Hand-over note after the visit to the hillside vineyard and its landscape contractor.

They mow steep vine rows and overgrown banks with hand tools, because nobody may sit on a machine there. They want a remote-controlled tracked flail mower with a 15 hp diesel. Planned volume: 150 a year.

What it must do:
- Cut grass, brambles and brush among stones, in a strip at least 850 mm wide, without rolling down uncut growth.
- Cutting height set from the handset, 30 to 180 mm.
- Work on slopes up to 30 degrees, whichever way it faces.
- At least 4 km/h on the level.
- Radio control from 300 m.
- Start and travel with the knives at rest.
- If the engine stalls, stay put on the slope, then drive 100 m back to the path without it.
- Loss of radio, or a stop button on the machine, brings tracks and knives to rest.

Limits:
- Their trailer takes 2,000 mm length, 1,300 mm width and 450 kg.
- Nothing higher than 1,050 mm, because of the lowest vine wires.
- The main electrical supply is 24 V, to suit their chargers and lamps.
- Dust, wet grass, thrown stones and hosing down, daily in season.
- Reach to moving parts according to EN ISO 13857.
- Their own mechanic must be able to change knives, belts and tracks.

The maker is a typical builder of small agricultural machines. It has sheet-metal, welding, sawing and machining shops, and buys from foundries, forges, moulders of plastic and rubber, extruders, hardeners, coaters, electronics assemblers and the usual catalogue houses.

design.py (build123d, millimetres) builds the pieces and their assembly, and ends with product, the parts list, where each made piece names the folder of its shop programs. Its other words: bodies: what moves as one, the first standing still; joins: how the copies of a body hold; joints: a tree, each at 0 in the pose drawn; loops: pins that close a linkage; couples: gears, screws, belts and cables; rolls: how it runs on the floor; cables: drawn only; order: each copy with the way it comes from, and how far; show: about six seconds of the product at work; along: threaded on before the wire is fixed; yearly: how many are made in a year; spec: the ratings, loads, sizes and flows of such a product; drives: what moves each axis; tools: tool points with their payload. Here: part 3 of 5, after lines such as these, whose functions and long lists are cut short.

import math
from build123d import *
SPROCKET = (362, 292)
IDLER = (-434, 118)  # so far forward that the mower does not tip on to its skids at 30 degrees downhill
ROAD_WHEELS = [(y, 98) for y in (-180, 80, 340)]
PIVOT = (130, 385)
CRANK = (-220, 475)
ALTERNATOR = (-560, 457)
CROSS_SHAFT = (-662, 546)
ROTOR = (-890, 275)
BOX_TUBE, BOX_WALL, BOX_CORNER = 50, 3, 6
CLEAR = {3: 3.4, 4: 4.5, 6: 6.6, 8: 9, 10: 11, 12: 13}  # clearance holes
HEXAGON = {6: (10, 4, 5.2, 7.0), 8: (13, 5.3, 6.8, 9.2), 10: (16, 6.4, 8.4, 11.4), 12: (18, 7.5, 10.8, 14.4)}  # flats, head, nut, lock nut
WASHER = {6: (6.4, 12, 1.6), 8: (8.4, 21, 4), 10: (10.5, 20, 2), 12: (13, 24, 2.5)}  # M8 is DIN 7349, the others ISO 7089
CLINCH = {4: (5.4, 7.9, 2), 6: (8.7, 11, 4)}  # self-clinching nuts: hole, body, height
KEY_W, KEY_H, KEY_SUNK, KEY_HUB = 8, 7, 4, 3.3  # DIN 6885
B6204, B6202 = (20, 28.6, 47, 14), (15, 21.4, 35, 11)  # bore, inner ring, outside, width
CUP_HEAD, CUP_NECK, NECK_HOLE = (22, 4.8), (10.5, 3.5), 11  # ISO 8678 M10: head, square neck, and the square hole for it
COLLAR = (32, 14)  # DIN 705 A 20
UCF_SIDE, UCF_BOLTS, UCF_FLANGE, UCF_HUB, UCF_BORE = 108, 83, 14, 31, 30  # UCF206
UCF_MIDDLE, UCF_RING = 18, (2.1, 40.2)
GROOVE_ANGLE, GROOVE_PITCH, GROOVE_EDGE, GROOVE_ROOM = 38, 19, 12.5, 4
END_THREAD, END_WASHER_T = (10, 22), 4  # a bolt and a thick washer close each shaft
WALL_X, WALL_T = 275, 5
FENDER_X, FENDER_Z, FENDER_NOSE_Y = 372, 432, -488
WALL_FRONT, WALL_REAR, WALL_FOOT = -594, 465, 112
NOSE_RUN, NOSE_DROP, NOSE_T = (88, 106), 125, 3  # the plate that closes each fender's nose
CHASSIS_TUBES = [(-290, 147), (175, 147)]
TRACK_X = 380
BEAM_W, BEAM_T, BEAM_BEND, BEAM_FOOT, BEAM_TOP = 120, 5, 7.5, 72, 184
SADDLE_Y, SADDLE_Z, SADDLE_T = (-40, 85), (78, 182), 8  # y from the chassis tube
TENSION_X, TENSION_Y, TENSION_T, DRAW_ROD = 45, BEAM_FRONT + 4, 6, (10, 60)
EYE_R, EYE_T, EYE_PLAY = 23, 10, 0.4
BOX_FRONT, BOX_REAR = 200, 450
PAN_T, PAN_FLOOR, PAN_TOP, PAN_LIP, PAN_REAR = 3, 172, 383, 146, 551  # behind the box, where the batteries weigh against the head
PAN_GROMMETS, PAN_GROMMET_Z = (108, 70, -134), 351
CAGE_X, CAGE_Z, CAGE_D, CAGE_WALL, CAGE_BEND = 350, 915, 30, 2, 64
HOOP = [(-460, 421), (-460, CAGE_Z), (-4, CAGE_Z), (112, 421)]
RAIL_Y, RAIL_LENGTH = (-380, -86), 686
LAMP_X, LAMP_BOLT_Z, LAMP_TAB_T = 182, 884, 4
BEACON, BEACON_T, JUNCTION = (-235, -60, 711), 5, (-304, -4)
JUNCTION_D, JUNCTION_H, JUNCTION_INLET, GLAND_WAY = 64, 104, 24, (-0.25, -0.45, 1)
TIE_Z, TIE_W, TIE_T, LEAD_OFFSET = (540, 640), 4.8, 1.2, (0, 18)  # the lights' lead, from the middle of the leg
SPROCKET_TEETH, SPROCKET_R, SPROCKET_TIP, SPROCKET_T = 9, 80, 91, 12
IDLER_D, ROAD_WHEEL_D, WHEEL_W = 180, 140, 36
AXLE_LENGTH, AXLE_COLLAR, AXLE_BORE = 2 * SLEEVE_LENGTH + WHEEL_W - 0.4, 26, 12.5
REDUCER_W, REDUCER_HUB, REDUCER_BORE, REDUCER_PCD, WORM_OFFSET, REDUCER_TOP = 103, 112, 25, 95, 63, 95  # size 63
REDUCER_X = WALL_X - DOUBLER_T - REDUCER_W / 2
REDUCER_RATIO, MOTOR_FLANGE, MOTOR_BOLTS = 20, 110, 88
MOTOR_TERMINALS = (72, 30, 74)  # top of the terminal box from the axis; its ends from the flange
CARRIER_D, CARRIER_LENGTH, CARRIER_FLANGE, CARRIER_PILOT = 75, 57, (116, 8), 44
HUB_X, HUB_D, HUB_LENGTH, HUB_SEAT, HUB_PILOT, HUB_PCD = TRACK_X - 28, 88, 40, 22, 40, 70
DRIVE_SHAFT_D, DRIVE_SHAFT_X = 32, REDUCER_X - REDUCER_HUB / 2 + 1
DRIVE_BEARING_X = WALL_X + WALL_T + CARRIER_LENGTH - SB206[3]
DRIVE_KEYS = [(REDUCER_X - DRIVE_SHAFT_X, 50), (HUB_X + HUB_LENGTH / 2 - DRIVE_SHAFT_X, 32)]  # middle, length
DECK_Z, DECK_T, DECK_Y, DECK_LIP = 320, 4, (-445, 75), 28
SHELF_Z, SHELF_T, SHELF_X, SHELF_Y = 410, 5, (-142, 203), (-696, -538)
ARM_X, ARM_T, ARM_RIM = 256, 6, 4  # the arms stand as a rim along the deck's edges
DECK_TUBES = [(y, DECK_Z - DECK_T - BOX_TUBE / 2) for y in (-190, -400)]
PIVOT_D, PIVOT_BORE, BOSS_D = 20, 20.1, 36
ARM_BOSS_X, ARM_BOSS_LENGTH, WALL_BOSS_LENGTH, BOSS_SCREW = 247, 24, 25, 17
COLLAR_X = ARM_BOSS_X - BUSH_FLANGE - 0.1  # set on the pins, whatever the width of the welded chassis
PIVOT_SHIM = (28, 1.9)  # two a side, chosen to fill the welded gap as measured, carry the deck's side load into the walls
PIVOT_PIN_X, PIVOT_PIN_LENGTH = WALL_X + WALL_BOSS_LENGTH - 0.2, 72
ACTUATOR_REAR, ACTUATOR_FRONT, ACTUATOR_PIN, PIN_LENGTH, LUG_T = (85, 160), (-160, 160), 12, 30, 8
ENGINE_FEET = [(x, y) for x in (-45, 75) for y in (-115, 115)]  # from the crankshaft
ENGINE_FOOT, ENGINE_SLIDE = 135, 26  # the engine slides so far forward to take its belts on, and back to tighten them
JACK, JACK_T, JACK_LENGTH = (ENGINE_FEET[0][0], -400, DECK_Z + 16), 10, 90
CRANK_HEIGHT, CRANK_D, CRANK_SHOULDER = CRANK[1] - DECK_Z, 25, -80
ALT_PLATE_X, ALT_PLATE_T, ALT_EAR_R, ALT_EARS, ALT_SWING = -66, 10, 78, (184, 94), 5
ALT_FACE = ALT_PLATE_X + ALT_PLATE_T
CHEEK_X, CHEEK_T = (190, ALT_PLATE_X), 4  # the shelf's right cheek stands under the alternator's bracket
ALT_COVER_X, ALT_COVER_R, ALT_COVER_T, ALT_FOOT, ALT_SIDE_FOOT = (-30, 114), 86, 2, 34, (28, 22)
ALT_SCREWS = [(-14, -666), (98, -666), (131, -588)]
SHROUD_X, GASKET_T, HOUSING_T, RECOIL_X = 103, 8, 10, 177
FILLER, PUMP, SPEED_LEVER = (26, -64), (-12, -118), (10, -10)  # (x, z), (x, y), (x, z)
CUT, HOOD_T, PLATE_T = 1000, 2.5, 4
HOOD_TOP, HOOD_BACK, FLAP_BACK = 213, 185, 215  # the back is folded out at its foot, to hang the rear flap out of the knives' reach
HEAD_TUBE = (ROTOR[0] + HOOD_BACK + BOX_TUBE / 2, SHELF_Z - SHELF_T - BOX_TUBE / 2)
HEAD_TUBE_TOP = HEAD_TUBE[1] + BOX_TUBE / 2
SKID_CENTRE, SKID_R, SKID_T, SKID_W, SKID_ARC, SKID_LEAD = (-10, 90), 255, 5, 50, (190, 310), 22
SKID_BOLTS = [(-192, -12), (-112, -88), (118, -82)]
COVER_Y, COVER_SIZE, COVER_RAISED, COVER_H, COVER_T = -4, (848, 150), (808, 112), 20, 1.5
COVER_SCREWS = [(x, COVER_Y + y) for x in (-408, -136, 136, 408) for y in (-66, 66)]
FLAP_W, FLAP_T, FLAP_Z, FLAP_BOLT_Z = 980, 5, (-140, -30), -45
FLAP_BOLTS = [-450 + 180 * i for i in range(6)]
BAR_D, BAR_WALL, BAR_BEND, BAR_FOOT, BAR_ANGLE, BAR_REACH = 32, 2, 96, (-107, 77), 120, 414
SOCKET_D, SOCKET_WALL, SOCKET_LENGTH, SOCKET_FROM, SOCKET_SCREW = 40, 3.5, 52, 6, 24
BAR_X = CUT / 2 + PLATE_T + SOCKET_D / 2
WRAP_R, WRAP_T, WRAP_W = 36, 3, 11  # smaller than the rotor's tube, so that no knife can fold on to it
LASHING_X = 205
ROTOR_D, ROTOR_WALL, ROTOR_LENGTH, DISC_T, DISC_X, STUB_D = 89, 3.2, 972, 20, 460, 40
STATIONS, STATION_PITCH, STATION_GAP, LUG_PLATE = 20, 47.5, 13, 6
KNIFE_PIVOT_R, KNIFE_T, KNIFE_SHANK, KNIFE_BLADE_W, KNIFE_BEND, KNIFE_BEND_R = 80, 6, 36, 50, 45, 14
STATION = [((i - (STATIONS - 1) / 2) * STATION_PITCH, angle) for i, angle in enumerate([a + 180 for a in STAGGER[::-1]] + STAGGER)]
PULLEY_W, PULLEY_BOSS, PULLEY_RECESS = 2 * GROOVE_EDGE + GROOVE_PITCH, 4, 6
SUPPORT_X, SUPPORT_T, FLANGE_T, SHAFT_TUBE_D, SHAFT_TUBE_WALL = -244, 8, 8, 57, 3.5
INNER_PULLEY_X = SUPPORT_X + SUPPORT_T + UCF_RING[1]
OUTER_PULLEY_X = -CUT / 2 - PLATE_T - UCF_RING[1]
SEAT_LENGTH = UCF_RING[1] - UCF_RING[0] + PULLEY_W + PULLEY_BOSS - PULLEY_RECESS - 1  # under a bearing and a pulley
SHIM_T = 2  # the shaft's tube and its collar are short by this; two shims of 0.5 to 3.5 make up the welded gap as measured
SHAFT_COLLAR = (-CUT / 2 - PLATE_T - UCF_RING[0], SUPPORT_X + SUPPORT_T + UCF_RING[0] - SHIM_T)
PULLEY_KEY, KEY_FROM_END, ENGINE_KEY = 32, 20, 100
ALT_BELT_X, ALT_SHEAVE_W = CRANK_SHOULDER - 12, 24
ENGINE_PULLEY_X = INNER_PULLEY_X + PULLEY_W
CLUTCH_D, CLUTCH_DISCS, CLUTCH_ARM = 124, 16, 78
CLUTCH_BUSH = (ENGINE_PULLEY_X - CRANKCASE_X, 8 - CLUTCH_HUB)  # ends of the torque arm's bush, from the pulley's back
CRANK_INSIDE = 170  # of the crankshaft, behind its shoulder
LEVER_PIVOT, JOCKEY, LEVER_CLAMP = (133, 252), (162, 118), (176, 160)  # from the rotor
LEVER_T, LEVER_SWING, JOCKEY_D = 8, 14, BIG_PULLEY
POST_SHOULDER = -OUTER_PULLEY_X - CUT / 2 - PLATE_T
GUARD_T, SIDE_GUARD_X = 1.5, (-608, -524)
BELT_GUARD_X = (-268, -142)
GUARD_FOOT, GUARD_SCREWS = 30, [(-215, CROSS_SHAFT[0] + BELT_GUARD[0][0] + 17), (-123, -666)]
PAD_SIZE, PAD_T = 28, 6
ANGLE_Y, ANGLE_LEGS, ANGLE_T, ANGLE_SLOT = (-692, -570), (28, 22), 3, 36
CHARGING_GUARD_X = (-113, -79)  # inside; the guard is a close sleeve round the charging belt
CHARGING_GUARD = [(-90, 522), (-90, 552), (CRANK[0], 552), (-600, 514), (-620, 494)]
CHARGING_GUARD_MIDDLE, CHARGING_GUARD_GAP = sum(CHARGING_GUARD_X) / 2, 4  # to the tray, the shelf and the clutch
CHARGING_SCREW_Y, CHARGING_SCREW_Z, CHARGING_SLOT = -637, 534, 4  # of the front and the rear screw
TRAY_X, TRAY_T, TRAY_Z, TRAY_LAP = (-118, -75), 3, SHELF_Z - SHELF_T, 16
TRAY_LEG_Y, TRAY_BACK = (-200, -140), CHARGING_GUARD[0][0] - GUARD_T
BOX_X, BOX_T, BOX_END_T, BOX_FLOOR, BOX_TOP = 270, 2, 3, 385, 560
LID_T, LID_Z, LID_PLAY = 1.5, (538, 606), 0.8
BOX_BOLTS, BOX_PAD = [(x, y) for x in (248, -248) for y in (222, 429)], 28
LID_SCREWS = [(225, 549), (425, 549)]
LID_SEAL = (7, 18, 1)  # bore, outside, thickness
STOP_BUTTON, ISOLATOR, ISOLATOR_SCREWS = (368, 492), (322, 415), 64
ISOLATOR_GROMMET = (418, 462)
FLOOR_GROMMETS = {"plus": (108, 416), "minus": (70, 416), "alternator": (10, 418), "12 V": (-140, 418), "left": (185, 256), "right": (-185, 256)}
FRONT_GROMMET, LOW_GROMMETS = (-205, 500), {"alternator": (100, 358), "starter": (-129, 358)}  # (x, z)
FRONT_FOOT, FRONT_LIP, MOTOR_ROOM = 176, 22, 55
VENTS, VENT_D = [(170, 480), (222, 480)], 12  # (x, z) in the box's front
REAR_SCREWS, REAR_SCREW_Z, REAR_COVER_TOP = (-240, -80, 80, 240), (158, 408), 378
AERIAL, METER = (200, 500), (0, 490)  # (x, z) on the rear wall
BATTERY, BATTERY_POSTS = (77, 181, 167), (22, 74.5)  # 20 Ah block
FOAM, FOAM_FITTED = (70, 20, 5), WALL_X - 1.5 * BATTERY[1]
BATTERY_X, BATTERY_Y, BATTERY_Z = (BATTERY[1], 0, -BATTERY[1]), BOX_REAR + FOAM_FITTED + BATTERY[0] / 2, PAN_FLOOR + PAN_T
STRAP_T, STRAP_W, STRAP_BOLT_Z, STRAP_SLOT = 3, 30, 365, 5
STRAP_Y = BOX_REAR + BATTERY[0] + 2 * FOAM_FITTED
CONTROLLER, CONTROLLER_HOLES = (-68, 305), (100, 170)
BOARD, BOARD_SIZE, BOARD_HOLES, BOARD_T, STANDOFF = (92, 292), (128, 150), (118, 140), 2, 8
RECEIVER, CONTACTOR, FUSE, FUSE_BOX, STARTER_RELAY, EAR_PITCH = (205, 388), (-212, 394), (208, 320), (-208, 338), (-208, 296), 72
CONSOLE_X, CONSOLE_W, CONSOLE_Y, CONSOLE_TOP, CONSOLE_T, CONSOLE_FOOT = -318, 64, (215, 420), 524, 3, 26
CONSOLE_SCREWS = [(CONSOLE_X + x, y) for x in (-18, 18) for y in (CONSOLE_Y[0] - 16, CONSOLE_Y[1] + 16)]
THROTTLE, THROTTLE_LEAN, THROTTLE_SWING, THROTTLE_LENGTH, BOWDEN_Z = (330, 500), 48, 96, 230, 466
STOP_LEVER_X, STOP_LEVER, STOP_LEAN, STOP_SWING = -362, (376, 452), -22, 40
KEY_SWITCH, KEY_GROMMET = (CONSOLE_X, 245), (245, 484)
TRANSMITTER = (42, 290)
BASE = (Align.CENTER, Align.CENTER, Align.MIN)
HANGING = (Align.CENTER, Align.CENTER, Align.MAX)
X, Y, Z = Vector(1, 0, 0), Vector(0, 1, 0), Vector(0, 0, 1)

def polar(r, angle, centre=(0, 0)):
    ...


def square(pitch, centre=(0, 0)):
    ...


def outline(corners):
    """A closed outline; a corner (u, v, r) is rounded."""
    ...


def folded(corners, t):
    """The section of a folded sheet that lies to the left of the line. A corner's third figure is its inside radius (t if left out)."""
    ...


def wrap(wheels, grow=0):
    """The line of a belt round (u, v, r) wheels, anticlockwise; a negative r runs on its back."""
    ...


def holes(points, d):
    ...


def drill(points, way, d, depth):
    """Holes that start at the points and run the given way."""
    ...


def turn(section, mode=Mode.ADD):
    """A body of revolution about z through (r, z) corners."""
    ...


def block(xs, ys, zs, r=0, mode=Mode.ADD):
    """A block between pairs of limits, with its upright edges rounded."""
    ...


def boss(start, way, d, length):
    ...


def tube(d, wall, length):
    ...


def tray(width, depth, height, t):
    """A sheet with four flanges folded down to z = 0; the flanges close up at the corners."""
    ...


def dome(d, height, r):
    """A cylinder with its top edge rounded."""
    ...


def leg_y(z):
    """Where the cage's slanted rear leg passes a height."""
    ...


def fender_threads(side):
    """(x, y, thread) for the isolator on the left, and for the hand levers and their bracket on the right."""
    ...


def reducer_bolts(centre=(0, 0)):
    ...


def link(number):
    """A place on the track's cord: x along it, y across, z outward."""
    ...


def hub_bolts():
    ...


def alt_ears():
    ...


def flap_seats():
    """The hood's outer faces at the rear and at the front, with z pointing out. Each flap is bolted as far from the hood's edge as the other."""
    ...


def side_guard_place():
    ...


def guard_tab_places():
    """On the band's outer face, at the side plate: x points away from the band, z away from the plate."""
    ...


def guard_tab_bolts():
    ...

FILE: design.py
# ================================================================ electrical box and what it holds
def ears(centre):
    return [(centre[0] + side * EAR_PITCH / 2, centre[1]) for side in (-1, 1)]


def small_screws():
    return square(CONTROLLER_HOLES, CONTROLLER) + ears(RECEIVER) + ears(CONTACTOR) + ears(FUSE) + ears(FUSE_BOX) + ears(STARTER_RELAY)


def make_box_body():
    half = BOX_X - BOX_END_T
    with BuildPart() as box:
        with BuildSketch(Plane.YZ):
            add(folded([(BOX_FRONT + BOX_T, BOX_FLOOR), (BOX_REAR, BOX_FLOOR), (BOX_REAR, BOX_TOP)], BOX_T))
        extrude(amount=half, both=True)
        with BuildSketch(Plane.XY.offset(BOX_FLOOR)):
            with Locations(*BOX_BOLTS):  # slotted, for the width of the welded chassis
                SlotOverall(CLEAR[6] + 4, CLEAR[6])
            for points, d in ((small_screws(), CLINCH[4][0]), (square(BOARD_HOLES, BOARD), 4.2), (FLOOR_GROMMETS.values(), 30)):
                with Locations(*points):
                    Circle(d / 2)
        extrude(amount=BOX_T, mode=Mode.SUBTRACT)
        drill([(x, BOX_REAR, REAR_SCREW_Z[1]) for x in REAR_SCREWS], -Y, CLINCH[6][0], BOX_T)
        drill([(AERIAL[0], BOX_REAR, AERIAL[1])], -Y, 10.5, BOX_T)
        block((METER[0] - 23, METER[0] + 23), (BOX_REAR - BOX_T, BOX_REAR), (METER[1] - 13, METER[1] + 13), mode=Mode.SUBTRACT)
    return box.part


def make_box_front():
    """Runs on down between the chassis walls and closes the drives' bay; the motors pass its lower corners."""
    half, (x, z) = BOX_X - BOX_END_T, (REDUCER_X, SPROCKET[1] - WORM_OFFSET)
    top = z + MOTOR_TERMINALS[0] + 5
    with BuildPart() as front:
        with BuildSketch(Plane.YZ):
            add(folded([(BOX_FRONT, BOX_TOP), (BOX_FRONT, FRONT_FOOT), (BOX_FRONT + FRONT_LIP, FRONT_FOOT)], BOX_T))
        extrude(amount=half, both=True)
        with BuildSketch(Plane.XZ.offset(-BOX_FRONT)):
            side = [(x - MOTOR_ROOM, FRONT_FOOT), (x - MOTOR_ROOM, z + 22, 30), (x - 31, z + 46, 6), (x - 31, top, 6), (half, top, 6), (half, BOX_TOP)]
            add(outline(side + [(-a, *b) for a, *b in side[::-1]]))
            holes(VENTS, VENT_D + 0.3)
            holes([FRONT_GROMMET, *LOW_GROMMETS.values()], 30)
        extrude(amount=FRONT_LIP, dir=Y, mode=Mode.INTERSECT)
    return front.part


def box_end(left):
    with BuildPart() as end:
        with BuildSketch(Plane.YZ):
            add(outline([(BOX_FRONT, BOX_TOP), (BOX_FRONT, BOX_FLOOR), (BOX_REAR, BOX_FLOOR, 4), (BOX_REAR, BOX_TOP)]))
            holes(LID_SCREWS, CLINCH[6][0])
            if left:
                holes([STOP_BUTTON], 22.3)  # standard 22 mm panel hole
            holes([ISOLATOR_GROMMET if left else KEY_GROMMET], 30)
        extrude(amount=BOX_END_T)
    return end.part


def make_left_box_end():
    return box_end(True)


def make_right_box_end():
    return box_end(False)


def make_lid():
    more, middle = LID_T + LID_PLAY, (BOX_FRONT + BOX_REAR) / 2
    with BuildPart() as lid:
        add(tray(2 * (BOX_X + more), BOX_REAR - BOX_FRONT + 2 * more, LID_Z[1] - LID_Z[0], LID_T))
        drill([(-BOX_X - more, y - middle, z - LID_Z[0]) for y, z in LID_SCREWS], X, CLEAR[6], 2 * (BOX_X + more))
    return lid.part


def make_lid_seal():
    """Fills the lid's play round each screw. It is drawn free; the screw squeezes it by a fifth."""
    bore, outside, t = LID_SEAL
    return tube(outside, (outside - bore) / 2, t)


def make_rear_cover():
    """Roof and back of the batteries' bay, which it guards when the machine backs into something."""
    with BuildPart() as cover:
        with BuildSketch(Plane.YZ):
            add(folded([(BOX_REAR, REAR_SCREW_Z[1] + 14), (BOX_REAR, REAR_COVER_TOP), (PAN_REAR, REAR_COVER_TOP), (PAN_REAR, PAN_LIP)], PAN_T))
        extrude(amount=WALL_X - 3, both=True)
        drill([(x, y, z) for y, z in zip((PAN_REAR, BOX_REAR), REAR_SCREW_Z) for x in REAR_SCREWS], Y, CLEAR[6], PAN_T)
    return cover.part


def make_battery_strap():
    """Its tail hooks into the pan's floor, and one bolt holds its top."""
    top = BATTERY_Z + BATTERY[2] + FOAM_FITTED
    with BuildPart() as strap:
        with BuildSketch(Plane.YZ):
            add(folded([(BOX_REAR, STRAP_BOLT_Z + 10), (BOX_REAR, top), (STRAP_Y, top), (STRAP_Y, PAN_FLOOR - 7)], STRAP_T))
        extrude(amount=STRAP_W / 2, both=True)
        drill([(0, BOX_REAR, STRAP_BOLT_Z)], Y, CLEAR[6], STRAP_T)
    return strap.part


def make_battery_foam():
    """Lines the straps, the pan and the walls. It is drawn free; the batteries squeeze it by 30 %."""
    with BuildPart() as foam:
        Box(*FOAM, align=BASE)
    return foam.part


def make_battery():
    with BuildPart() as battery:
        Box(*BATTERY, align=BASE)
        fillet(battery.edges().group_by(Axis.Z)[-1], 4)
        for side in (-1, 1):
            boss((side * BATTERY_POSTS[0], BATTERY_POSTS[1], BATTERY[2]), Z, 14, 6)
    return battery.part


def make_controller():
    with BuildPart() as controller:
        block((-60, 60), (-92, 92), (0, 3), 4)
        block((-56, 56), (-76, 76), (3, 42), 4)
        for side in (-1, 1):  # supply and phase terminals
            block((side * 64 - 8, side * 64 + 8), (-55, 55), (8, 30))
        block((-40, 40), (-88, -76), (8, 22))  # Hall and command plugs
        drill([(*p, 0) for p in square(CONTROLLER_HOLES)], Z, CLEAR[4], 3)
    return controller.part


def eared_case(size):
    """A small unit on a base with two screw ears."""
    with BuildPart() as unit:
        block((-EAR_PITCH / 2 - 7, EAR_PITCH / 2 + 7), (-12, 12), (0, 3), 4)
        block((-size[0] / 2, size[0] / 2), (-size[1] / 2, size[1] / 2), (0, size[2]), 4)
        drill([(*p, 0) for p in ears((0, 0))], Z, CLEAR[4], 3)
    return unit.part


def make_receiver():
    return eared_case((58, 60, 26))


def make_contactor():
    with BuildPart() as contactor:
        add(eared_case((52, 52, 58)))
        for side in (-1, 1):
            boss((side * 14, 0, 58), Z, 10, 12)
    return contactor.part


def make_fuse_holder():
    return eared_case((58, 30, 30))


def make_fuse_box():
    return eared_case((58, 30, 30))


def make_starter_relay():
    return eared_case((32, 30, 30))


def make_relay_board():
    with BuildPart() as board:
        with BuildSketch():
            Rectangle(*BOARD_SIZE)
            holes(square(BOARD_HOLES), 3.2)
        extrude(amount=BOARD_T)
    return board.part


def make_stop_body():
    with BuildPart() as body:
        turn([(0, -16), (11, -16), (11, 0), (14.75, 0), (14.75, 11), (0, 11)])
    return body.part


def make_stop_head():
    with BuildPart() as head:
        turn([(0, 11), (9, 11), (9, 20), (20, 20), (20, 36, 6), (0, 39)])
    return head.part


def make_stop_contacts():
    """The ring nut, with the two break contacts behind it."""
    with BuildPart() as contacts:
        Cylinder(15, 14, align=HANGING)
        block((-15, 15), (-18, 18), (-44, -14), 2)
        drill([(0, 0, 0)], -Z, 22, 14)
    return contacts.part


def make_isolator():
    with BuildPart() as isolator:
        with BuildSketch():
            SlotOverall(ISOLATOR_SCREWS + 14, 30, rotation=90)
            holes([(0, side * ISOLATOR_SCREWS / 2) for side in (-1, 1)], CLEAR[4])
        extrude(amount=3)
        turn([(0, 0), (22, 0), (20, 40, 4), (0, 40)])
        block((-5, 5), (-17, 17), (40, 56), 4)
    return isolator.part


def make_control_bracket():
    """Arches over the hand levers' quadrant, and carries the key switch. x = 0 is its middle."""
    (front, rear), foot, t = CONSOLE_Y, FENDER_Z + CONSOLE_T, CONSOLE_T
    with BuildPart() as bracket:
        with BuildSketch(Plane.YZ):
            add(folded([(rear + CONSOLE_FOOT, foot), (rear, foot), (rear, CONSOLE_TOP - 22), (rear - 22, CONSOLE_TOP), (front, CONSOLE_TOP), (front, foot),
                        (front - CONSOLE_FOOT, foot)], t))
        extrude(amount=CONSOLE_W / 2, both=True)
        ends = bracket.edges().filter_by(Axis.Z).group_by(Axis.Y)
        fillet(ends[0] + ends[-1], 6)
        with BuildSketch(Plane.XY.offset(CONSOLE_TOP)):
            with Locations((0, THROTTLE[0])):
                SlotOverall(76, 10, rotation=90)
            with Locations((0, THROTTLE[0] - 25)):  # the gate by which it goes over the lever
                Rectangle(CONSOLE_W, 16, align=(Align.MAX, Align.CENTER))
            with Locations((0, KEY_SWITCH[1])):
                Circle(22.3 / 2)  # standard 22 mm panel hole
        extrude(amount=-t, mode=Mode.SUBTRACT)
        drill([(0, front, BOWDEN_Z)], Y, 30, t)
        drill([(x - CONSOLE_X, y, foot) for x, y in CONSOLE_SCREWS], -Z, CLEAR[6], t)
    return bracket.part


def make_key_switch():
    """With its dust cap on."""
    with BuildPart() as switch:
        turn([(0, -16), (11, -16), (11, 0), (21, 0), (21, 9, 4), (0, 11)])
    return switch.part


def make_throttle_housing():
    """The quadrant of both hand levers. Its origin is on the fender, under the long lever's pivot."""
    pivot, (x, y, z) = THROTTLE[1] - FENDER_Z, (STOP_LEVER_X - CONSOLE_X, STOP_LEVER[0] - THROTTLE[0], STOP_LEVER[1] - FENDER_Z)
    with BuildPart() as housing:
        with BuildSketch():
            add(outline([(15, -42, 10), (15, y + 14, 10), (x - 6, y + 14, 6), (x - 6, y - 20, 6), (-15, -42, 10)]))
            holes([(0, side * ISOLATOR_SCREWS / 2) for side in (-1, 1)], CLEAR[4])
        extrude(amount=3, dir=Z)
        with BuildSketch(Plane.YZ):
            add(outline([(-22, 0), (22, 0), (17, pivot + 16, 15), (-17, pivot + 16, 15)]))
        extrude(amount=11, both=True)
        block((-3.1, 3.1), (-30, 30), (pivot - 15, pivot + 30), mode=Mode.SUBTRACT)
        drill([(-11, 0, pivot)], X, 8.1, 22)
        with BuildSketch(Plane.YZ.offset(x + 3.1)):  # the short lever's lug
            add(outline([(y - 14, 0), (y + 12, 0), (y + 11, z + 11, 10), (y - 11, z + 11, 10)]))
            holes([(y, z)], 8.1)
        extrude(amount=6, dir=X)
        for side in (-1, 1):  # the cables' ferrules
            boss((side * 4, -16, BOWDEN_Z - FENDER_Z), -Y, 7, 12)
    return housing.part


def make_throttle_lever():
    """Its origin is the pivot; the knob lies along z."""
    knob = THROTTLE_LENGTH - 56
    with BuildPart() as lever:
        boss((-3, 0, 0), X, 26, 6)
        boss((-11, 0, 0), X, 8, 22)
        boss((0, 0, 10), Z, 6, knob - 10)
        turn([(0, knob), (5, knob), (11, THROTTLE_LENGTH, 6), (0, THROTTLE_LENGTH)])
    return lever.part


def make_stop_lever():
    """Stops the engine by hand, at its governor. Its origin is the pivot; the grip lies along z."""
    with BuildPart() as lever:
        boss((-3, 0, 0), X, 20, 6)
        boss((3, 0, 0), X, 8, 6.2)
        boss((9.2, 0, 0), X, 13, 3)
        block((-2, 2), (-6, 6), (0, 62))
        block((-5, 5), (-9, 9), (62, 100), 4)
    return lever.part


def make_aerial():
    with BuildPart() as aerial:
        boss((0, 0, -12), Z, 10, 12)
        Cylinder(9, 26, align=BASE)
        boss((0, 0, 17), Y, 9, 95)
    return aerial.part


def make_vent_plug():
    """Lets the box breathe through a membrane that keeps water out."""
    with BuildPart() as plug:
        turn([(0, -10), (VENT_D / 2, -10), (VENT_D / 2, 0), (9, 0), (9, 7, 2), (0, 7)])
    return plug.part


def make_vent_nut():
    with BuildPart() as nut:
        add(hexagon(17, 5))
        drill([(0, 0, 0)], Z, VENT_D, 5)
    return nut.part


def make_meter():
    with BuildPart() as meter:
        block((-25, 25), (-15, 15), (0, 2.5), 1)
        block((-22.9, 22.9), (-12.9, 12.9), (-20, 0))
        for side in SIDES:  # a sprung arm at each end, whose barb catches behind the wall
            block(sorted((side * 19, side * 22.9)), (-6, 6), (-17, 0), mode=Mode.SUBTRACT)
            with BuildSketch(Plane.XZ):
                add(outline([(side * x, z) for x, z in [(21.7, -17), (22.9, -17), (22.9, -9), (23.6, -BOX_T), (21.7, -BOX_T)]]))
            extrude(amount=5, both=True)
    return meter.part


def make_transmitter():
    with BuildPart() as transmitter:
        with BuildSketch(Plane.XZ):
            add(outline([(-108, 0, 8), (70, 0, 8), (104, 70, 20), (104, 140, 14), (74, 146, 4), (62, 178, 10), (-82, 178, 8), (-82, 134, 4), (-108, 130, 8)]))
        extrude(amount=36, both=True)
        chamfer(transmitter.faces().sort_by(Axis.Y)[0].edges(), 3)
        with BuildSketch(Plane.XZ):  # carrying handle
            add(outline([(-78, 172), (38, 172), (8, 201, 14), (-78, 201, 8)]))
            add(outline([(-64, 172), (14, 172), (0, 189, 5), (-64, 189, 4)]), mode=Mode.SUBTRACT)
        extrude(amount=12, both=True)
        block((-92, 28), (-36, -31), (20, 128), mode=Mode.SUBTRACT)  # the hatch, and the panel beside it
        block((36, 92), (-36, -31), (66, 128), mode=Mode.SUBTRACT)
        with BuildSketch(Plane.XZ.offset(30)):  # the hood over both, with the ribs of its hinge
            add(outline([(-72, 136, 4), (58, 136, 6), (72, 126, 6), (98, 130, 8), (98, 160, 14), (-72, 160, 4)]))
        extrude(amount=16, dir=-Y)
        for z in (165, 171):
            boss((-74, -35, z), X, 4, 130)
        for x in (-55, 45):  # sticks
            boss((x, 36, 70), Y, 34, 4)
            boss((x, 40, 70), Y, 10, 20)
    return transmitter.part


def make_lamp_housing():
    """Its origin is the bolt, on the back of its ear; it shines along -y."""
    with BuildPart() as lamp:
        with BuildSketch(Plane.XZ.offset(-12)):
            with Locations((0, -44)):
                RectangleRounded(90, 64, 12)
        extrude(amount=36)
        with BuildSketch(Plane.XZ.offset(24)):
            with Locations((0, -44)):
                RectangleRounded(78, 52, 7)
        extrude(amount=-4, mode=Mode.SUBTRACT)
        with BuildSketch(Plane.XZ):
            add(outline([(-16, -14), (16, -14), (12, 10, 8), (-12, 10, 8)]))
            holes([(0, 0)], CLEAR[6])
        extrude(amount=5)
        for x in range(-30, 31, 10):  # cooling fins
            block((x - 1.5, x + 1.5), (12, 22), (-68, -20))
    return lamp.part


def make_lamp_lens():
    with BuildPart() as lens:
        with BuildSketch(Plane.XZ.offset(20)):
            with Locations((0, -44)):
                RectangleRounded(78, 52, 7)
        extrude(amount=3)
        drill([(12 * i - 30, -23, 12 * j - 62) for i in range(6) for j in range(4)], Y, 9, 1.5)
    return lens.part


def make_beacon_base():
    with BuildPart() as base:
        turn([(0, -18), (5, -18), (5, 0), (50, 0), (50, 30, 3), (0, 30)])
    return base.part


def junction_gland():
    """The place of the top gland, through which the lamps' lead leaves."""
    way = Vector(GLAND_WAY).normalized()
    return facing(Z * (JUNCTION_H - JUNCTION_D / 2) + way * (JUNCTION_D / 2 - 4), way)


def make_junction_box():
    """Shares out the lights' lead to the beacon and the lamps."""
    with BuildPart() as box:
        add(dome(JUNCTION_D, JUNCTION_H, JUNCTION_D / 2 - 6))
        boss((0, 0, 0), -Z, 10, 18)
        boss((0, 0, 34), Z, JUNCTION_D + 3, 5)  # the rim of its screw cap
        for gland in (junction_gland(), *[facing(way * (JUNCTION_D / 2 - 4) + Z * JUNCTION_INLET, way) for way in (X, Y)]):
            with Locations(gland):
                add(hexagon(15, 12))
                add(dome(13, 24, 3))
    return box.part


def make_beacon_dome():
    with BuildPart() as dome:
        turn([(45, 30), (48, 30), (45, 112, 26), (0, 116), (0, 113), (42, 109, 23)])
    return dome.part


# ================================================================ standard parts
def hexagon(flats, height):
    with BuildPart() as part:
        with BuildSketch():
            RegularPolygon(flats / 2, 6, major_radius=False)
        extrude(amount=height)
        corner, edge = flats * 0.58, flats * 0.06
        revolve(Plane.XZ * outline([(0, 0), (flats / 2, 0), (corner, edge), (corner, height - edge), (flats / 2, height), (0, height)]), Axis.Z, mode=Mode.INTERSECT)
    return part.part


def shank(d, length):
    turn([(0, -length), (d / 2 - 0.6, -length), (d / 2, 0.6 - length), (d / 2, 0), (0, 0)])


def make_bolt(d, length):
    with BuildPart() as bolt:
        add(hexagon(*HEXAGON[d][:2]))
        shank(d, length)
    return bolt.part


def make_cup_bolt(length):
    (d, high), (neck, deep) = CUP_HEAD, CUP_NECK
    with BuildPart() as bolt:
        with BuildSketch(Plane.XZ):
            with BuildLine():
                Polyline((0, high), (0, 0), (d / 2, 0), (d / 2, 0.8))
                TangentArc((0, high), (d / 2, 0.8), tangent=(1, 0))
            make_face()
        revolve(axis=Axis.Z)
        block((-neck / 2, neck / 2), (-neck / 2, neck / 2), (-deep, 0), 1)
        shank(10, length)
    return bolt.part


def make_set_screw(d, length):
    with BuildPart() as screw:
        shank(d, length)
        with BuildSketch():
            RegularPolygon(d / 4, 6, major_radius=False)
        extrude(amount=-length / 3, mode=Mode.SUBTRACT)
    return screw.part


def make_cap_screw(length):
    with BuildPart() as screw:
        turn([(0, 0), (5, 0), (5, 5.4), (4.5, 6), (0, 6)])
        shank(6, length)
        with BuildSketch(Plane.XY.offset(6)):
            RegularPolygon(2.5, 6, major_radius=False)
        extrude(amount=-3.3, mode=Mode.SUBTRACT)
    return screw.part


def make_pan_screw(d, length):
    head, high = {3: (5.6, 2.4), 4: (8, 3.1), 6: (12, 4.6)}[d]
    with BuildPart() as screw:
        turn([(0, 0), (head / 2, 0), (head / 2, 0.45 * high), (0.3 * head, high), (0, high)])
        shank(d, length)
        for a, b in ((0.28 * head, 0.06 * head), (0.06 * head, 0.28 * head)):
            block((-a, a), (-b, b), (high / 2, high), mode=Mode.SUBTRACT)
    return screw.part


def make_nut(d, locking=True):
    flats, _, height, over = HEXAGON[d]
    with BuildPart() as nut:
        add(hexagon(flats, height))
        if locking:
            turn([(0, height), (0.47 * flats, height), (0.4 * flats, over), (0, over)])
        drill([(0, 0, 0)], Z, d, over)
    return nut.part


def make_clinch_nut(d):
    hole, body, height = CLINCH[d]
    with BuildPart() as nut:
        turn([(d / 2, -0.9), (hole / 2, -0.9), (hole / 2, 0), (body / 2, 0), (body / 2, height), (d / 2, height)])
    return nut.part


def make_rod(d, length):
    with BuildPart() as rod:
        shank(d, length)
    return rod.part


def make_cable_tie():
    """Drawn shut round the cage's leg and the lead beside it."""
    bundle = [(0, 0, CAGE_D / 2), (*LEAD_OFFSET, 3)]
    with BuildPart() as tie:
        with BuildSketch():
            add(Face(wrap(bundle, TIE_T)))
            with Locations(polar(CAGE_D / 2 + 2.5, -30)):
                Rectangle(6, 7, rotation=-30)
            add(Face(wrap(bundle)), mode=Mode.SUBTRACT)
        extrude(amount=TIE_W / 2, both=True)
    return tie.part


def make_washer(d):
    bore, outside, t = WASHER[d]
    return tube(outside, (outside - bore) / 2, t)


def make_shaft_shim():
    return tube(42, (42 - UCF_BORE - 0.1) / 2, SHIM_T)


def make_key(length):
    with BuildPart() as key:
        with BuildSketch():
            SlotOverall(length, KEY_W)
        extrude(amount=KEY_H)
    return key.part


def make_inner_ring(bearing):
    return tube(bearing[1], (bearing[1] - bearing[0]) / 2, bearing[3])


def make_outer_ring(bearing):
    return tube(bearing[2], (bearing[2] - bearing[1]) / 2 - 0.05, bearing[3])


def make_grommet(t):
    """Pushed in from the flange's side."""
    with BuildPart() as grommet:
        turn([(12, 2.2), (18.5, 2.2, 0.8), (18.5, 0), (15, 0), (15, -t), (16, -t), (14.5, -t - 3), (12, -t - 3)])
    return grommet.part


def make_standoff():
    return tube(4.2, 0.6, STANDOFF + BOX_T)


# ================================================================ where each copy stands
def across(x, at, way=1, turn=0):
    """On an axis across the machine: z points along way times x, and x lies turn degrees above the rearward line."""
    return Plane((x, *at), x_dir=(0, *polar(1, turn)), z_dir=X * way).location


def facing(point, way):
    return Plane(point, z_dir=way).location


def upright(x, y, z):
    """A piece drawn flat, stood up across the machine with its z pointing forward."""
    return Pos(x, y, z) * Rot(90, 0, 0)


def head(x, at=(0, 0)):
    return (x, ROTOR[0] + at[0], ROTOR[1] + at[1])


def key_on(shaft, d, middle):
    return shaft * Plane((d / 2 - KEY_SUNK, 0, middle), x_dir=Z, z_dir=X).location


def along(places, z):
    return [place * Pos(0, 0, z) for place in places]


SIDES = (1, -1)  # left, right
PLATE_X = CUT / 2 + PLATE_T
TOOTH = math.degrees(math.atan2(link(1).origin.Z - SPROCKET[1], link(1).origin.Y - SPROCKET[0]))
WHEELS = [(side * TRACK_X, at) for side in SIDES for at in (IDLER, *ROAD_WHEELS)]
WHEEL_ENDS = [across(x, at, way) for x, at in WHEELS for way in SIDES]

AXLE_HEADS = [across(x, at, math.copysign(1, x)) for x, at in WHEELS]
AXLE_NUTS = [across(x, at, -math.copysign(1, x)) for x, at in WHEELS]
DRAW_X = [side * TRACK_X + way * TENSION_X for side in SIDES for way in SIDES]
DRIVE_AXES = [across(0, SPROCKET, side, TOOTH) for side in SIDES]
MOTORS = [upright(side * REDUCER_X, SPROCKET[0] - REDUCER_TOP, SPROCKET[1] - WORM_OFFSET) for side in SIDES]
CARRIERS = [across(side * (WALL_X + WALL_T), SPROCKET, side) for side in SIDES]
NOSES = [(side, Vector(side * NOSE_RUN[0], NOSE_RUN[1]).normalized()) for side in SIDES]
COLLARS = [across(side * COLLAR_X, PIVOT, -side, 90) for side in SIDES]
WALL_BOSSES = [across(side * WALL_X, PIVOT, side, 180) for side in SIDES]
ENGINE = Pos(0, *CRANK)
ACTUATOR = Plane((0, *ACTUATOR_REAR), x_dir=-Z, z_dir=-Y).location
BAR = Pos(head(0, BAR_FOOT)) * Rot(BAR_ANGLE - 90, 0, 0)
SOCKETS = [BAR * Pos(side * BAR_X, 0, SOCKET_FROM) for side in SIDES]
SOCKET_SCREWS = [place * facing((0, BAR_D / 2, SOCKET_SCREW), Y) for place in SOCKETS]
FLAPS = [Pos(head(0)) * seat for seat in flap_seats()]  # rear, front
ON_STRIP = [[flap * Pos(x, FLAP_BOLT_Z, FLAP_T + HOOD_T) for x in FLAP_BOLTS] for flap in FLAPS]
UNDER_HOOD = [[flap * facing((x, FLAP_BOLT_Z, -HOOD_T), -Z) for x in FLAP_BOLTS] for flap in FLAPS]
KNIFE_AXES = [(x, polar(KNIFE_PIVOT_R, angle, ROTOR), angle) for x, angle in STATION]
# The heads of the knives' bolts face outward, but for the two at the ends, which are drawn out inward.
KNIFE_HEADS = [(x, at, math.copysign(1, x) * (1 if 0 < i < STATIONS - 1 else -1)) for i, (x, at, _) in enumerate(KNIFE_AXES)]
BALANCE = [(x, angle + turn_) for x, angle in (STATION[1], STATION[-2]) for turn_ in (60, 180, 300)]
BEARINGS = [across(PLATE_X, ROTOR), across(-PLATE_X, ROTOR, -1, 180), across(-PLATE_X, CROSS_SHAFT, -1, 180), across(SUPPORT_X + SUPPORT_T, CROSS_SHAFT)]
PULLEYS = [across(INNER_PULLEY_X, CROSS_SHAFT), across(OUTER_PULLEY_X, CROSS_SHAFT, -1), across(OUTER_PULLEY_X, ROTOR, -1), across(ENGINE_PULLEY_X, CRANK, -1)]
END_WASHERS = along(PULLEYS, PULLEY_W + PULLEY_BOSS - PULLEY_RECESS) + along(DRIVE_AXES, HUB_X + HUB_LENGTH) + [
    across(side * (DRIVE_SHAFT_X - 1), SPROCKET, -side) for side in SIDES]
JOCKEY_AXIS = across(-PLATE_X, head(0, JOCKEY)[1:], -1)
JOCKEY_BEARINGS = [JOCKEY_AXIS * Pos(0, 0, POST_SHOULDER + z) for z in (0, PULLEY_W - B6202[3])]
ALT_EAR_AXES = [(ALTERNATOR[0] + y, ALTERNATOR[1] + z) for y, z in alt_ears()]
LAMPS = [Pos(side * LAMP_X, RAIL_Y[0] - LAMP_TAB_T / 2, LAMP_BOLT_Z) for side in SIDES]
FLOOR = BOX_FLOOR + BOX_T
STOP = across(BOX_X, STOP_BUTTON)
GROOVES = (GROOVE_EDGE, GROOVE_EDGE + GROOVE_PITCH)
CLEANER = ENGINE * Pos(234, 122, 92)
BAYS = [Pos(x, BATTERY_Y, BATTERY_Z) for x in BATTERY_X]
BATTERIES = [bay * Rot(0, 0, angle) for bay, angle in zip(BAYS, (90, -90, -90))]
FOAMS = [Pos(0, -BATTERY[0] / 2 - FOAM_FITTED, BATTERY[2] / 2) * Rot(-90, 0, 90), Pos(0, 0, BATTERY[2] + FOAM_FITTED) * Rot(180, 0, 90),
         Pos(0, BATTERY[0] / 2 + FOAM_FITTED, BATTERY[2] / 2) * Rot(90, 0, 90)]  # on the pan, under the strap, behind
PAD = Pos(*GUARD_SCREWS[0], DECK_Z)
GUARD_SEAT = Pos(*GUARD_SCREWS[1], SHELF_Z + ANGLE_T)
CHARGING_SEATS = [Pos(CHARGING_GUARD_MIDDLE, CHARGING_SCREW_Y, SHELF_Z + GUARD_T), facing((CHARGING_GUARD_MIDDLE, CHARGING_GUARD[0][0], CHARGING_SCREW_Z), Y)]
JUNCTION_BOX = Pos(*JUNCTION, BEACON[2])
KEY = Pos(*KEY_SWITCH, CONSOLE_TOP)
TIES = [Plane((-CAGE_X, leg_y(z), z), x_dir=X, z_dir=Vector(0, *HOOP[2]) - Vector(0, *HOOP[3])).location for z in TIE_Z]

PLACES = {
    "Left wall": [Pos(WALL_X, 0, 0)],
    "Right wall": [Pos(-WALL_X, 0, 0)],
    "Wall boss": WALL_BOSSES,
    "Fender nose": [Plane((side * (WALL_X + WALL_T + NOSE_T / 2 * run.Y), WALL_FRONT + 3, FENDER_Z - WALL_T), x_dir=run, z_dir=run.cross(Z)).location
                    for side, run in NOSES],
    "Chassis tube": [Pos(0, *at) for at in CHASSIS_TUBES],
    "Doubler": [across(side * WALL_X, SPROCKET, -side) for side in SIDES],
    "Track beam": [Pos(side * TRACK_X, 0, 0) for side in SIDES],
    "Saddle": [Pos(side * (TRACK_X - (BEAM_W + SADDLE_T) / 2), y, 0) for side in SIDES for y, _ in CHASSIS_TUBES],
    "Tension lug": [Plane((side * TRACK_X + way * (BEAM_W / 2 - BEAM_T), TENSION_Y + TENSION_T / 2, IDLER[1]), x_dir=X * -way, z_dir=Y).location
                    for side in SIDES for way in SIDES],
    "Battery pan": [Pos()],
    "Box pad": [Pos(x, y, BOX_FLOOR - PAD_T) * Rot(0, 0, 180 * (x < 0)) for x, y in BOX_BOLTS],
    "Actuator lug": [Pos(0, *ACTUATOR_REAR)],
    "Cage hoop": [Pos(side * CAGE_X, 0, 0) for side in SIDES],
    "Cage rail": [Pos(0, y, CAGE_Z) for y in RAIL_Y],
    "Lamp tab": [upright(side * LAMP_X, RAIL_Y[0], LAMP_BOLT_Z) for side in SIDES],
    "Beacon bracket": [Pos(BEACON)],
    "Track": [Pos(side * TRACK_X, 0, 0) for side in SIDES],
    "Idler": [across(x, at) for x, at in WHEELS if at == IDLER],
    "Road wheel": [across(x, at) for x, at in WHEELS if at != IDLER],
    "Axle": [across(x - AXLE_LENGTH / 2, at) for x, at in WHEELS],
    "Wheel bearing inner": along(WHEEL_ENDS, WHEEL_W / 2 - B6204[3]),
    "Wheel bearing outer": along(WHEEL_ENDS, WHEEL_W / 2 - B6204[3]),
    "Axle sleeve": along(WHEEL_ENDS, WHEEL_W / 2),
    "Axle washer": along(WHEEL_ENDS, BEAM_W / 2),
    "Axle bolt": along(AXLE_HEADS, BEAM_W / 2 + WASHER[12][2]),
    "Axle nut": along(AXLE_NUTS, BEAM_W / 2 + WASHER[12][2]),
    "Draw eye": [across(x, IDLER) for x in DRAW_X],
    "Draw rod": [facing((x, IDLER[0] - EYE_R, IDLER[1]), Y) for x in DRAW_X],
    "Tension nut": [facing((x, TENSION_Y, IDLER[1]), -Y) for x in DRAW_X],
    "Reducer case": [across(side * REDUCER_X, SPROCKET, turn=90) for side in SIDES],
    "Reducer wheel": along(DRIVE_AXES, REDUCER_X),
    "Reducer worm": MOTORS,
    "Reducer bolt": [carrier * Pos(*at, CARRIER_FLANGE[1]) for carrier in CARRIERS for at in reducer_bolts()],
    "Bearing carrier": CARRIERS,
    "Drive bearing inner": along(DRIVE_AXES, DRIVE_BEARING_X),
    "Drive bearing outer": along(DRIVE_AXES, DRIVE_BEARING_X),
    "Motor stator": MOTORS,
    "Motor rotor": MOTORS,
    "Motor brake": MOTORS,
    "Motor screw": [motor * Pos(*at, 10) for motor in MOTORS for at in square(MOTOR_BOLTS)],
    "Drive shaft": along(DRIVE_AXES, DRIVE_SHAFT_X),
    "Reducer key": [key_on(shaft, REDUCER_BORE, DRIVE_KEYS[0][0]) for shaft in along(DRIVE_AXES, DRIVE_SHAFT_X)],
    "Hub key": [key_on(shaft, REDUCER_BORE, DRIVE_KEYS[1][0]) for shaft in along(DRIVE_AXES, DRIVE_SHAFT_X)],
    "Sprocket hub": along(DRIVE_AXES, HUB_X),
    "Sprocket": along(DRIVE_AXES, HUB_X + HUB_SEAT),
    "Sprocket bolt": [axis * Pos(*at, HUB_X + HUB_SEAT + SPROCKET_T) for axis in DRIVE_AXES for at in hub_bolts()],
    "Lift arm": [Pos(ARM_X, 0, 0), Pos(-ARM_X - ARM_T, 0, 0)],
    "Deck tube": [Pos(0, *at) for at in DECK_TUBES],
    "Keel": [Pos()],
    "Deck plate": [Pos(0, 0, DECK_Z)],
    "Jack lug": [upright(*JACK)],
    "Jack screw": [facing((JACK[0], CRANK[0] - ENGINE_FOOT - JACK_LENGTH, JACK[2]), -Y)],
    "Jack nut": [facing((JACK[0], JACK[1] - JACK_T / 2, JACK[2]), -Y)],
    "Shelf": [Pos(0, 0, SHELF_Z)],
    "Shelf cheek": [Pos(x, 0, 0) for x in CHEEK_X],
    "Arm boss": [across(side * ARM_BOSS_X, PIVOT, side) for side in SIDES],
    "Pivot bush": [across(side * ARM_BOSS_X, PIVOT, -side) for side in SIDES],
    "Pivot shim": [across(side * (WALL_X - i * PIVOT_SHIM[1]), PIVOT, -side) for side in SIDES for i in range(2)],
    "Pivot collar": COLLARS,
    "Collar screw": [collar * facing((COLLAR[0] / 2, 0, COLLAR[1] / 2), X) for collar in COLLARS],
    "Pivot pin": [across(side * PIVOT_PIN_X, PIVOT, -side) for side in SIDES],
    "Boss screw": [boss_ * facing((PIVOT_D / 2 + 8, 0, BOSS_SCREW), X) for boss_ in WALL_BOSSES],
    "Pivot washer": along(WALL_BOSSES, WALL_BOSS_LENGTH),
    "Pivot bolt": along(WALL_BOSSES, WALL_BOSS_LENGTH + END_WASHER_T),
    "Actuator housing": [ACTUATOR],
    "Actuator rod": [ACTUATOR],
    "Actuator pin": [across(PIN_LENGTH / 2, at) for at in (ACTUATOR_REAR, ACTUATOR_FRONT)],
    "Actuator nut": [across(-PIN_LENGTH / 2, at, -1) for at in (ACTUATOR_REAR, ACTUATOR_FRONT)],
    "Alternator bracket": [Pos(ALT_PLATE_X, *ALTERNATOR)],
    "Alternator body": [Pos(ALT_FACE, *ALTERNATOR)],
    "Alternator rotor": [across(ALT_FACE, ALTERNATOR, -1)],
    "Alternator bolt": [across(ALT_FACE + 12, ALT_EAR_AXES[0]), across(ALT_PLATE_X, ALT_EAR_AXES[1], -1)],  # the upper one points away from the guard
    "Alternator nut": [across(ALT_PLATE_X, ALT_EAR_AXES[0], -1), across(ALT_FACE + 12, ALT_EAR_AXES[1])],
    "Alternator cover": [Pos(0, *ALTERNATOR)],
    "Alternator end": [Pos(ALT_COVER_X[1], *ALTERNATOR)],
    "Alternator screw": [Pos(*at, SHELF_Z + ALT_COVER_T) for at in ALT_SCREWS],
    "Engine crankcase": [ENGINE],
    "Crankshaft": [across(CRANK_SHOULDER + CRANK_INSIDE, CRANK, -1)],
    "Shroud gasket": [ENGINE],
    "Fan shroud": [ENGINE],
    "Governor plate": [ENGINE],
    "Speed lever": [ENGINE],
    "Decompressor": [ENGINE],
    "Recoil grille": [across(RECOIL_X, CRANK)],
    "Recoil cap": [across(RECOIL_X + 38, CRANK)],
    "Fuel tank": [ENGINE],
    "Fuel cap": [ENGINE * Pos(5, -146, 346)],
    "Air cleaner": [CLEANER],
    "Pre-cleaner": [CLEANER * Pos(0, 0, 158)],
    "Muffler": [ENGINE],
    "Starter": [ENGINE],
    "Charge regulator": [ENGINE],
    "Oil plug": [ENGINE * facing((FILLER[0], -136, FILLER[1]), -Y)],
    "Engine washer": [facing((x, CRANK[0] + y, DECK_Z - DECK_T), -Z) for x, y in ENGINE_FEET],
    "Engine bolt": [facing((x, CRANK[0] + y, DECK_Z - DECK_T - WASHER[10][2]), -Z) for x, y in ENGINE_FEET],
    "Hood": [Pos(head(0))],
    "Left plate": [Pos(head(CUT / 2))],
    "Right plate": [Pos(head(-PLATE_X))],
    "Head tube": [Pos(0, *HEAD_TUBE)],
    "Wrap ring": [Pos(head(CUT / 2 - WRAP_W)), Pos(head(-CUT / 2))],
    "Gusset": [upright(-CUT / 2, HEAD_TUBE[0], HEAD_TUBE_TOP)],
    "Lashing eye": [Pos(LASHING_X, HEAD_TUBE[0] + BOX_TUBE / 2, HEAD_TUBE[1])],
    "Shaft support": [Pos(SUPPORT_X, *CROSS_SHAFT)],
    "Cover frame": [Pos(head(0, (0, HOOD_TOP)))],
    "Top cover": [Pos(head(0, (COVER_Y, HOOD_TOP + GUARD_T)))],
    "Cover screw": [Pos(head(x, (y, HOOD_TOP + GUARD_T))) for x, y in COVER_SCREWS],
    "Hood nut": [facing(head(x, (y, HOOD_TOP - HOOD_T)), -Z) for x, y in COVER_SCREWS],
    "Skid": [Pos(head(PLATE_X)), Pos(head(-PLATE_X - SKID_W))],
    "Skid rib": [Pos(head(PLATE_X)), Pos(head(-PLATE_X - SKID_T))],
    "Skid bolt": [across(side * CUT / 2, head(0, at)[1:], -side) for side in SIDES for at in SKID_BOLTS],
    "Skid nut": [facing(head(side * (PLATE_X + SKID_T), at), X * side) for side in SIDES for at in SKID_BOLTS],
    "Push bar": [BAR],
    "Bar plug": [BAR * Pos(side * BAR_X, 0, 0) for side in SIDES],
    "Bar socket": SOCKETS,
    "Bar screw": along(SOCKET_SCREWS, 25),
    "Bar nut": along(SOCKET_SCREWS, (SOCKET_D - BAR_D) / 2),
    "Flap": FLAPS,
    "Flap strip": along(FLAPS, FLAP_T),
    "Flap bolt": UNDER_HOOD[0] + ON_STRIP[1],  # the heads face forward at both flaps
    "Flap nut": ON_STRIP[0] + UNDER_HOOD[1],
    "Rotor tube": [across(-ROTOR_LENGTH / 2, ROTOR)],
    "Rotor disc": [across(side * DISC_X, ROTOR, side) for side in SIDES],
    "Free stub": [across(DISC_X, ROTOR)],
    "Drive stub": [across(-DISC_X, ROTOR, -1)],
    "Balance pad": [Plane(head(x, polar(ROTOR_D / 2, angle)), x_dir=X, z_dir=(0, *polar(1, angle))).location for x, angle in BALANCE],
    "Knife lug": [across(x + way * STATION_GAP / 2, at, way, angle) for x, at, angle in KNIFE_AXES for way in SIDES],
    "Knife": [across(x + way * 0.15, at, way, angle) for x, at, angle in KNIFE_AXES for way in SIDES],
    "Knife bush": [across(x - STATION_GAP / 2, at) for x, at, _ in KNIFE_AXES],
    "Knife bolt": [across(x + way * (STATION_GAP / 2 + LUG_PLATE), at, way) for x, at, way in KNIFE_HEADS],
    "Knife nut": [across(x - way * (STATION_GAP / 2 + LUG_PLATE), at, -way) for x, at, way in KNIFE_HEADS],
    "Bearing housing": BEARINGS,
    "Bearing insert": BEARINGS,
    "Bearing cap": along(BEARINGS[:1], UCF_HUB - 5),
    "Rotor bearing bolt": [across(side * CUT / 2, at, -side) for side in SIDES for at in square(UCF_BOLTS, ROTOR)],
    "Rotor bearing nut": [place * Pos(*at, UCF_FLANGE) for place in BEARINGS[:2] for at in square(UCF_BOLTS)],
    "Shaft bearing bolt": [place * Pos(*at, UCF_FLANGE) for place in BEARINGS[2:] for at in square(UCF_BOLTS)],
    "Shaft bearing nut": [across(x, at, way) for x, way in ((FLANGE_T - CUT / 2, 1), (SUPPORT_X - SHIM_T - FLANGE_T, -1)) for at in square(UCF_BOLTS, CROSS_SHAFT)],
    "Cross shaft": [across(SHAFT_COLLAR[0] - SEAT_LENGTH, CROSS_SHAFT)],
    "Shaft tube": [across(FLANGE_T - CUT / 2, CROSS_SHAFT)],
    "Tube flange": [across(-CUT / 2, CROSS_SHAFT), across(SUPPORT_X - SHIM_T, CROSS_SHAFT, -1)],
    "Tube shim": [across(SUPPORT_X, CROSS_SHAFT, -1)],
    "Shaft shim": [across(SHAFT_COLLAR[1], CROSS_SHAFT)],
    "Shaft pulley": PULLEYS[:3],
    "Clutch pulley": PULLEYS[3:],
    "Clutch coil": PULLEYS[3:],
    "Clutch bolt": [PULLEYS[3] * Pos(CLUTCH_ARM, 0, CLUTCH_BUSH[1])],
    "Charging pulley": [across(CRANK_SHOULDER, CRANK, -1)],
    "Pulley key": [key_on(pulley, UCF_BORE, SEAT_LENGTH - UCF_RING[1] + UCF_RING[0] - KEY_FROM_END) for pulley in PULLEYS[:3]],
    "Engine key": [key_on(across(CRANK_SHOULDER, CRANK, -1), CRANK_D, 55)],
    "End washer": END_WASHERS,
    "End bolt": along(END_WASHERS, END_WASHER_T),
    "Main belt": [across(INNER_PULLEY_X + z, (0, 0)) for z in GROOVES],
    "Side belt": [across(OUTER_PULLEY_X - z, ROTOR) for z in GROOVES],
    "Charging belt": [across(ALT_BELT_X, (0, 0))],
    "Jockey lever": [Pos(head(-PLATE_X - LEVER_T))],
    "Jockey post": [JOCKEY_AXIS],
    "Jockey roller": along([JOCKEY_AXIS], POST_SHOULDER + PULLEY_W / 2),
    "Jockey bearing inner": JOCKEY_BEARINGS,
    "Jockey bearing outer": JOCKEY_BEARINGS,
    "Jockey washer": along([JOCKEY_AXIS], POST_SHOULDER + PULLEY_W + 0.2),
    "Jockey bolt": along([JOCKEY_AXIS], POST_SHOULDER + PULLEY_W + 0.2 + WASHER[8][2]),
    "Lever bolt": [facing(head(-PLATE_X - LEVER_T, at), -X) for at in (LEVER_PIVOT, LEVER_CLAMP)],
    "Lever nut": [facing(head(-CUT / 2, at), X) for at in (LEVER_PIVOT, LEVER_CLAMP)],
    "Side guard band": [side_guard_place()],
    "Side guard face": along([side_guard_place()], -GUARD_T),
    "Guard tab": guard_tab_places(),
    "Guard bolt": [facing(at, -X) for at in guard_tab_bolts()],
    "Belt guard band": [Pos(0, *CROSS_SHAFT)],
    "Belt guard face": [Pos(BELT_GUARD_X[0] - GUARD_T, *CROSS_SHAFT)],
    "Belt guard cheek": [Pos(BELT_GUARD_X[1], *CROSS_SHAFT)],
    "Guard angle": [Pos(BELT_GUARD_X[1] + GUARD_T, GUARD_SCREWS[1][1], SHELF_Z)],
    "Guard pad": [PAD],
    "Guard washer": [GUARD_SEAT, *CHARGING_SEATS],
    "Guard screw": along([PAD], PAD_T + GUARD_T) + along([GUARD_SEAT, *CHARGING_SEATS], WASHER[6][2]),
    "Charging guard band": [Pos()],
    "Charging guard face": [Pos(CHARGING_GUARD_X[0] - GUARD_T, 0, 0)],
    "Charging guard cheek": [Pos(CHARGING_GUARD_X[1], 0, 0)],
    "Guard tray": [Pos()],
    "Tray nut": [facing((CHARGING_GUARD_MIDDLE, TRAY_BACK - TRAY_T, CHARGING_SCREW_Z), -Y)],
    "Box body": [Pos()],
    "Box front": [Pos()],
    "Left box end": [Pos(BOX_X - BOX_END_T, 0, 0)],
    "Right box end": [Pos(-BOX_X, 0, 0)],
    "Box bolt": [Pos(*at, FLOOR + WASHER[6][2]) for at in BOX_BOLTS],
    "Box washer": [Pos(*at, FLOOR) for at in BOX_BOLTS],
    "Lid": [Pos(0, (BOX_FRONT + BOX_REAR) / 2, LID_Z[0])],
    "Lid screw": [across(side * (BOX_X + LID_PLAY + LID_T), at, side) for side in SIDES for at in LID_SCREWS],
    "Lid seal": [across(side * BOX_X, at, side) for side in SIDES for at in LID_SCREWS],
    "Lid nut": [across(side * (BOX_X - BOX_END_T), at, -side) for side in SIDES for at in LID_SCREWS],
    "Rear cover": [Pos()],
    "Rear screw": [facing((x, y + PAN_T, z), Y) for y, z in zip((PAN_REAR, BOX_REAR), REAR_SCREW_Z) for x in REAR_SCREWS],
    "Rear nut": [facing((x, y, z), -Y) for y, z in zip((PAN_REAR - PAN_T, BOX_REAR - BOX_T), REAR_SCREW_Z) for x in REAR_SCREWS],
    "Battery": BATTERIES,
    "Battery strap": [Pos(x, 0, 0) for x in BATTERY_X],
    "Strap bolt": [facing((x, BOX_REAR + STRAP_T, STRAP_BOLT_Z), Y) for x in BATTERY_X],
    "Strap nut": [facing((x, BOX_REAR - PAN_T, STRAP_BOLT_Z), -Y) for x in BATTERY_X],
    "Battery foam": [bay * foam for foam in FOAMS for bay in BAYS] + [across(side * WALL_X, (BATTERY_Y, BATTERY_Z + BATTERY[2] / 2), -side) for side in SIDES],
    "Controller": [Pos(*CONTROLLER, FLOOR)],
    "Receiver": [Pos(*RECEIVER, FLOOR)],
    "Contactor": [Pos(*CONTACTOR, FLOOR)],
    "Fuse holder": [Pos(*FUSE, FLOOR)],
    "Fuse box": [Pos(*FUSE_BOX, FLOOR)],
    "Starter relay": [Pos(*STARTER_RELAY, FLOOR)],
    "Unit nut": [facing((*at, BOX_FLOOR), -Z) for at in small_screws()],
    "Unit screw": [Pos(*at, FLOOR + 3) for at in small_screws()]
    + [Pos(x, y, FENDER_Z + 3) for side in SIDES for x, y, d in fender_threads(side) if d == 4],
    "Standoff": [Pos(*at, BOX_FLOOR) for at in square(BOARD_HOLES, BOARD)],
    "Relay board": [Pos(*BOARD, FLOOR + STANDOFF)],
    "Board screw": [Pos(*at, FLOOR + STANDOFF + BOARD_T) for at in square(BOARD_HOLES, BOARD)],
    "Stop button body": [STOP],
    "Stop button head": [STOP],
    "Stop button contacts": along([STOP], -BOX_END_T),
    "Isolator": [Pos(ISOLATOR[0], ISOLATOR[1], FENDER_Z)],
    "Control bracket": [Pos(CONSOLE_X, 0, 0)],
    "Bracket screw": [Pos(*at, FENDER_Z + CONSOLE_T) for at in CONSOLE_SCREWS],
    "Key switch": [KEY],
    "Key switch contacts": along([KEY], -CONSOLE_T),
    "Throttle housing": [Pos(CONSOLE_X, THROTTLE[0], FENDER_Z)],
    "Throttle lever": [Pos(CONSOLE_X, *THROTTLE) * Rot(THROTTLE_LEAN, 0, 0)],
    "Stop lever": [Pos(STOP_LEVER_X, *STOP_LEVER) * Rot(STOP_LEAN, 0, 0)],
    "Aerial": [Plane((AERIAL[0], BOX_REAR, AERIAL[1]), x_dir=-X, z_dir=Y).location],
    "Aerial nut": [facing((AERIAL[0], BOX_REAR - BOX_T, AERIAL[1]), -Y)],
    "Meter": [Plane((METER[0], BOX_REAR, METER[1]), x_dir=-X, z_dir=Y).location],
    "Vent plug": [facing((x, BOX_FRONT, z), -Y) for x, z in VENTS],
    "Vent nut": [facing((x, BOX_FRONT + BOX_T, z), Y) for x, z in VENTS],
    "Box grommet": [Pos(*at, FLOOR) for at in FLOOR_GROMMETS.values()] + [facing((x, BOX_FRONT, z), -Y) for x, z in (FRONT_GROMMET, *LOW_GROMMETS.values())],

    "Wall grommet": [facing((x, BOX_REAR - PAN_T, PAN_GROMMET_Z), -Y) for x in PAN_GROMMETS] + [across(BOX_X, ISOLATOR_GROMMET), across(-BOX_X, KEY_GROMMET, -1)]
    + [facing((CONSOLE_X, CONSOLE_Y[0], BOWDEN_Z), -Y)],
    "Transmitter": [Pos(*TRANSMITTER, LID_Z[1])],
    "Lamp housing": LAMPS,
    "Lamp lens": LAMPS,
    "Lamp bolt": [lamp * facing((0, -5, 0), -Y) for lamp in LAMPS],
    "Lamp nut": [lamp * facing((0, LAMP_TAB_T, 0), Y) for lamp in LAMPS],
    "Beacon base": [Pos(BEACON)],
    "Beacon dome": [Pos(BEACON)],
    "Junction box": [JUNCTION_BOX],
    "Beacon nut": [place * facing((0, 0, -BEACON_T), -Z) for place in (Pos(BEACON), JUNCTION_BOX)],
    "Cable tie": TIES,
}
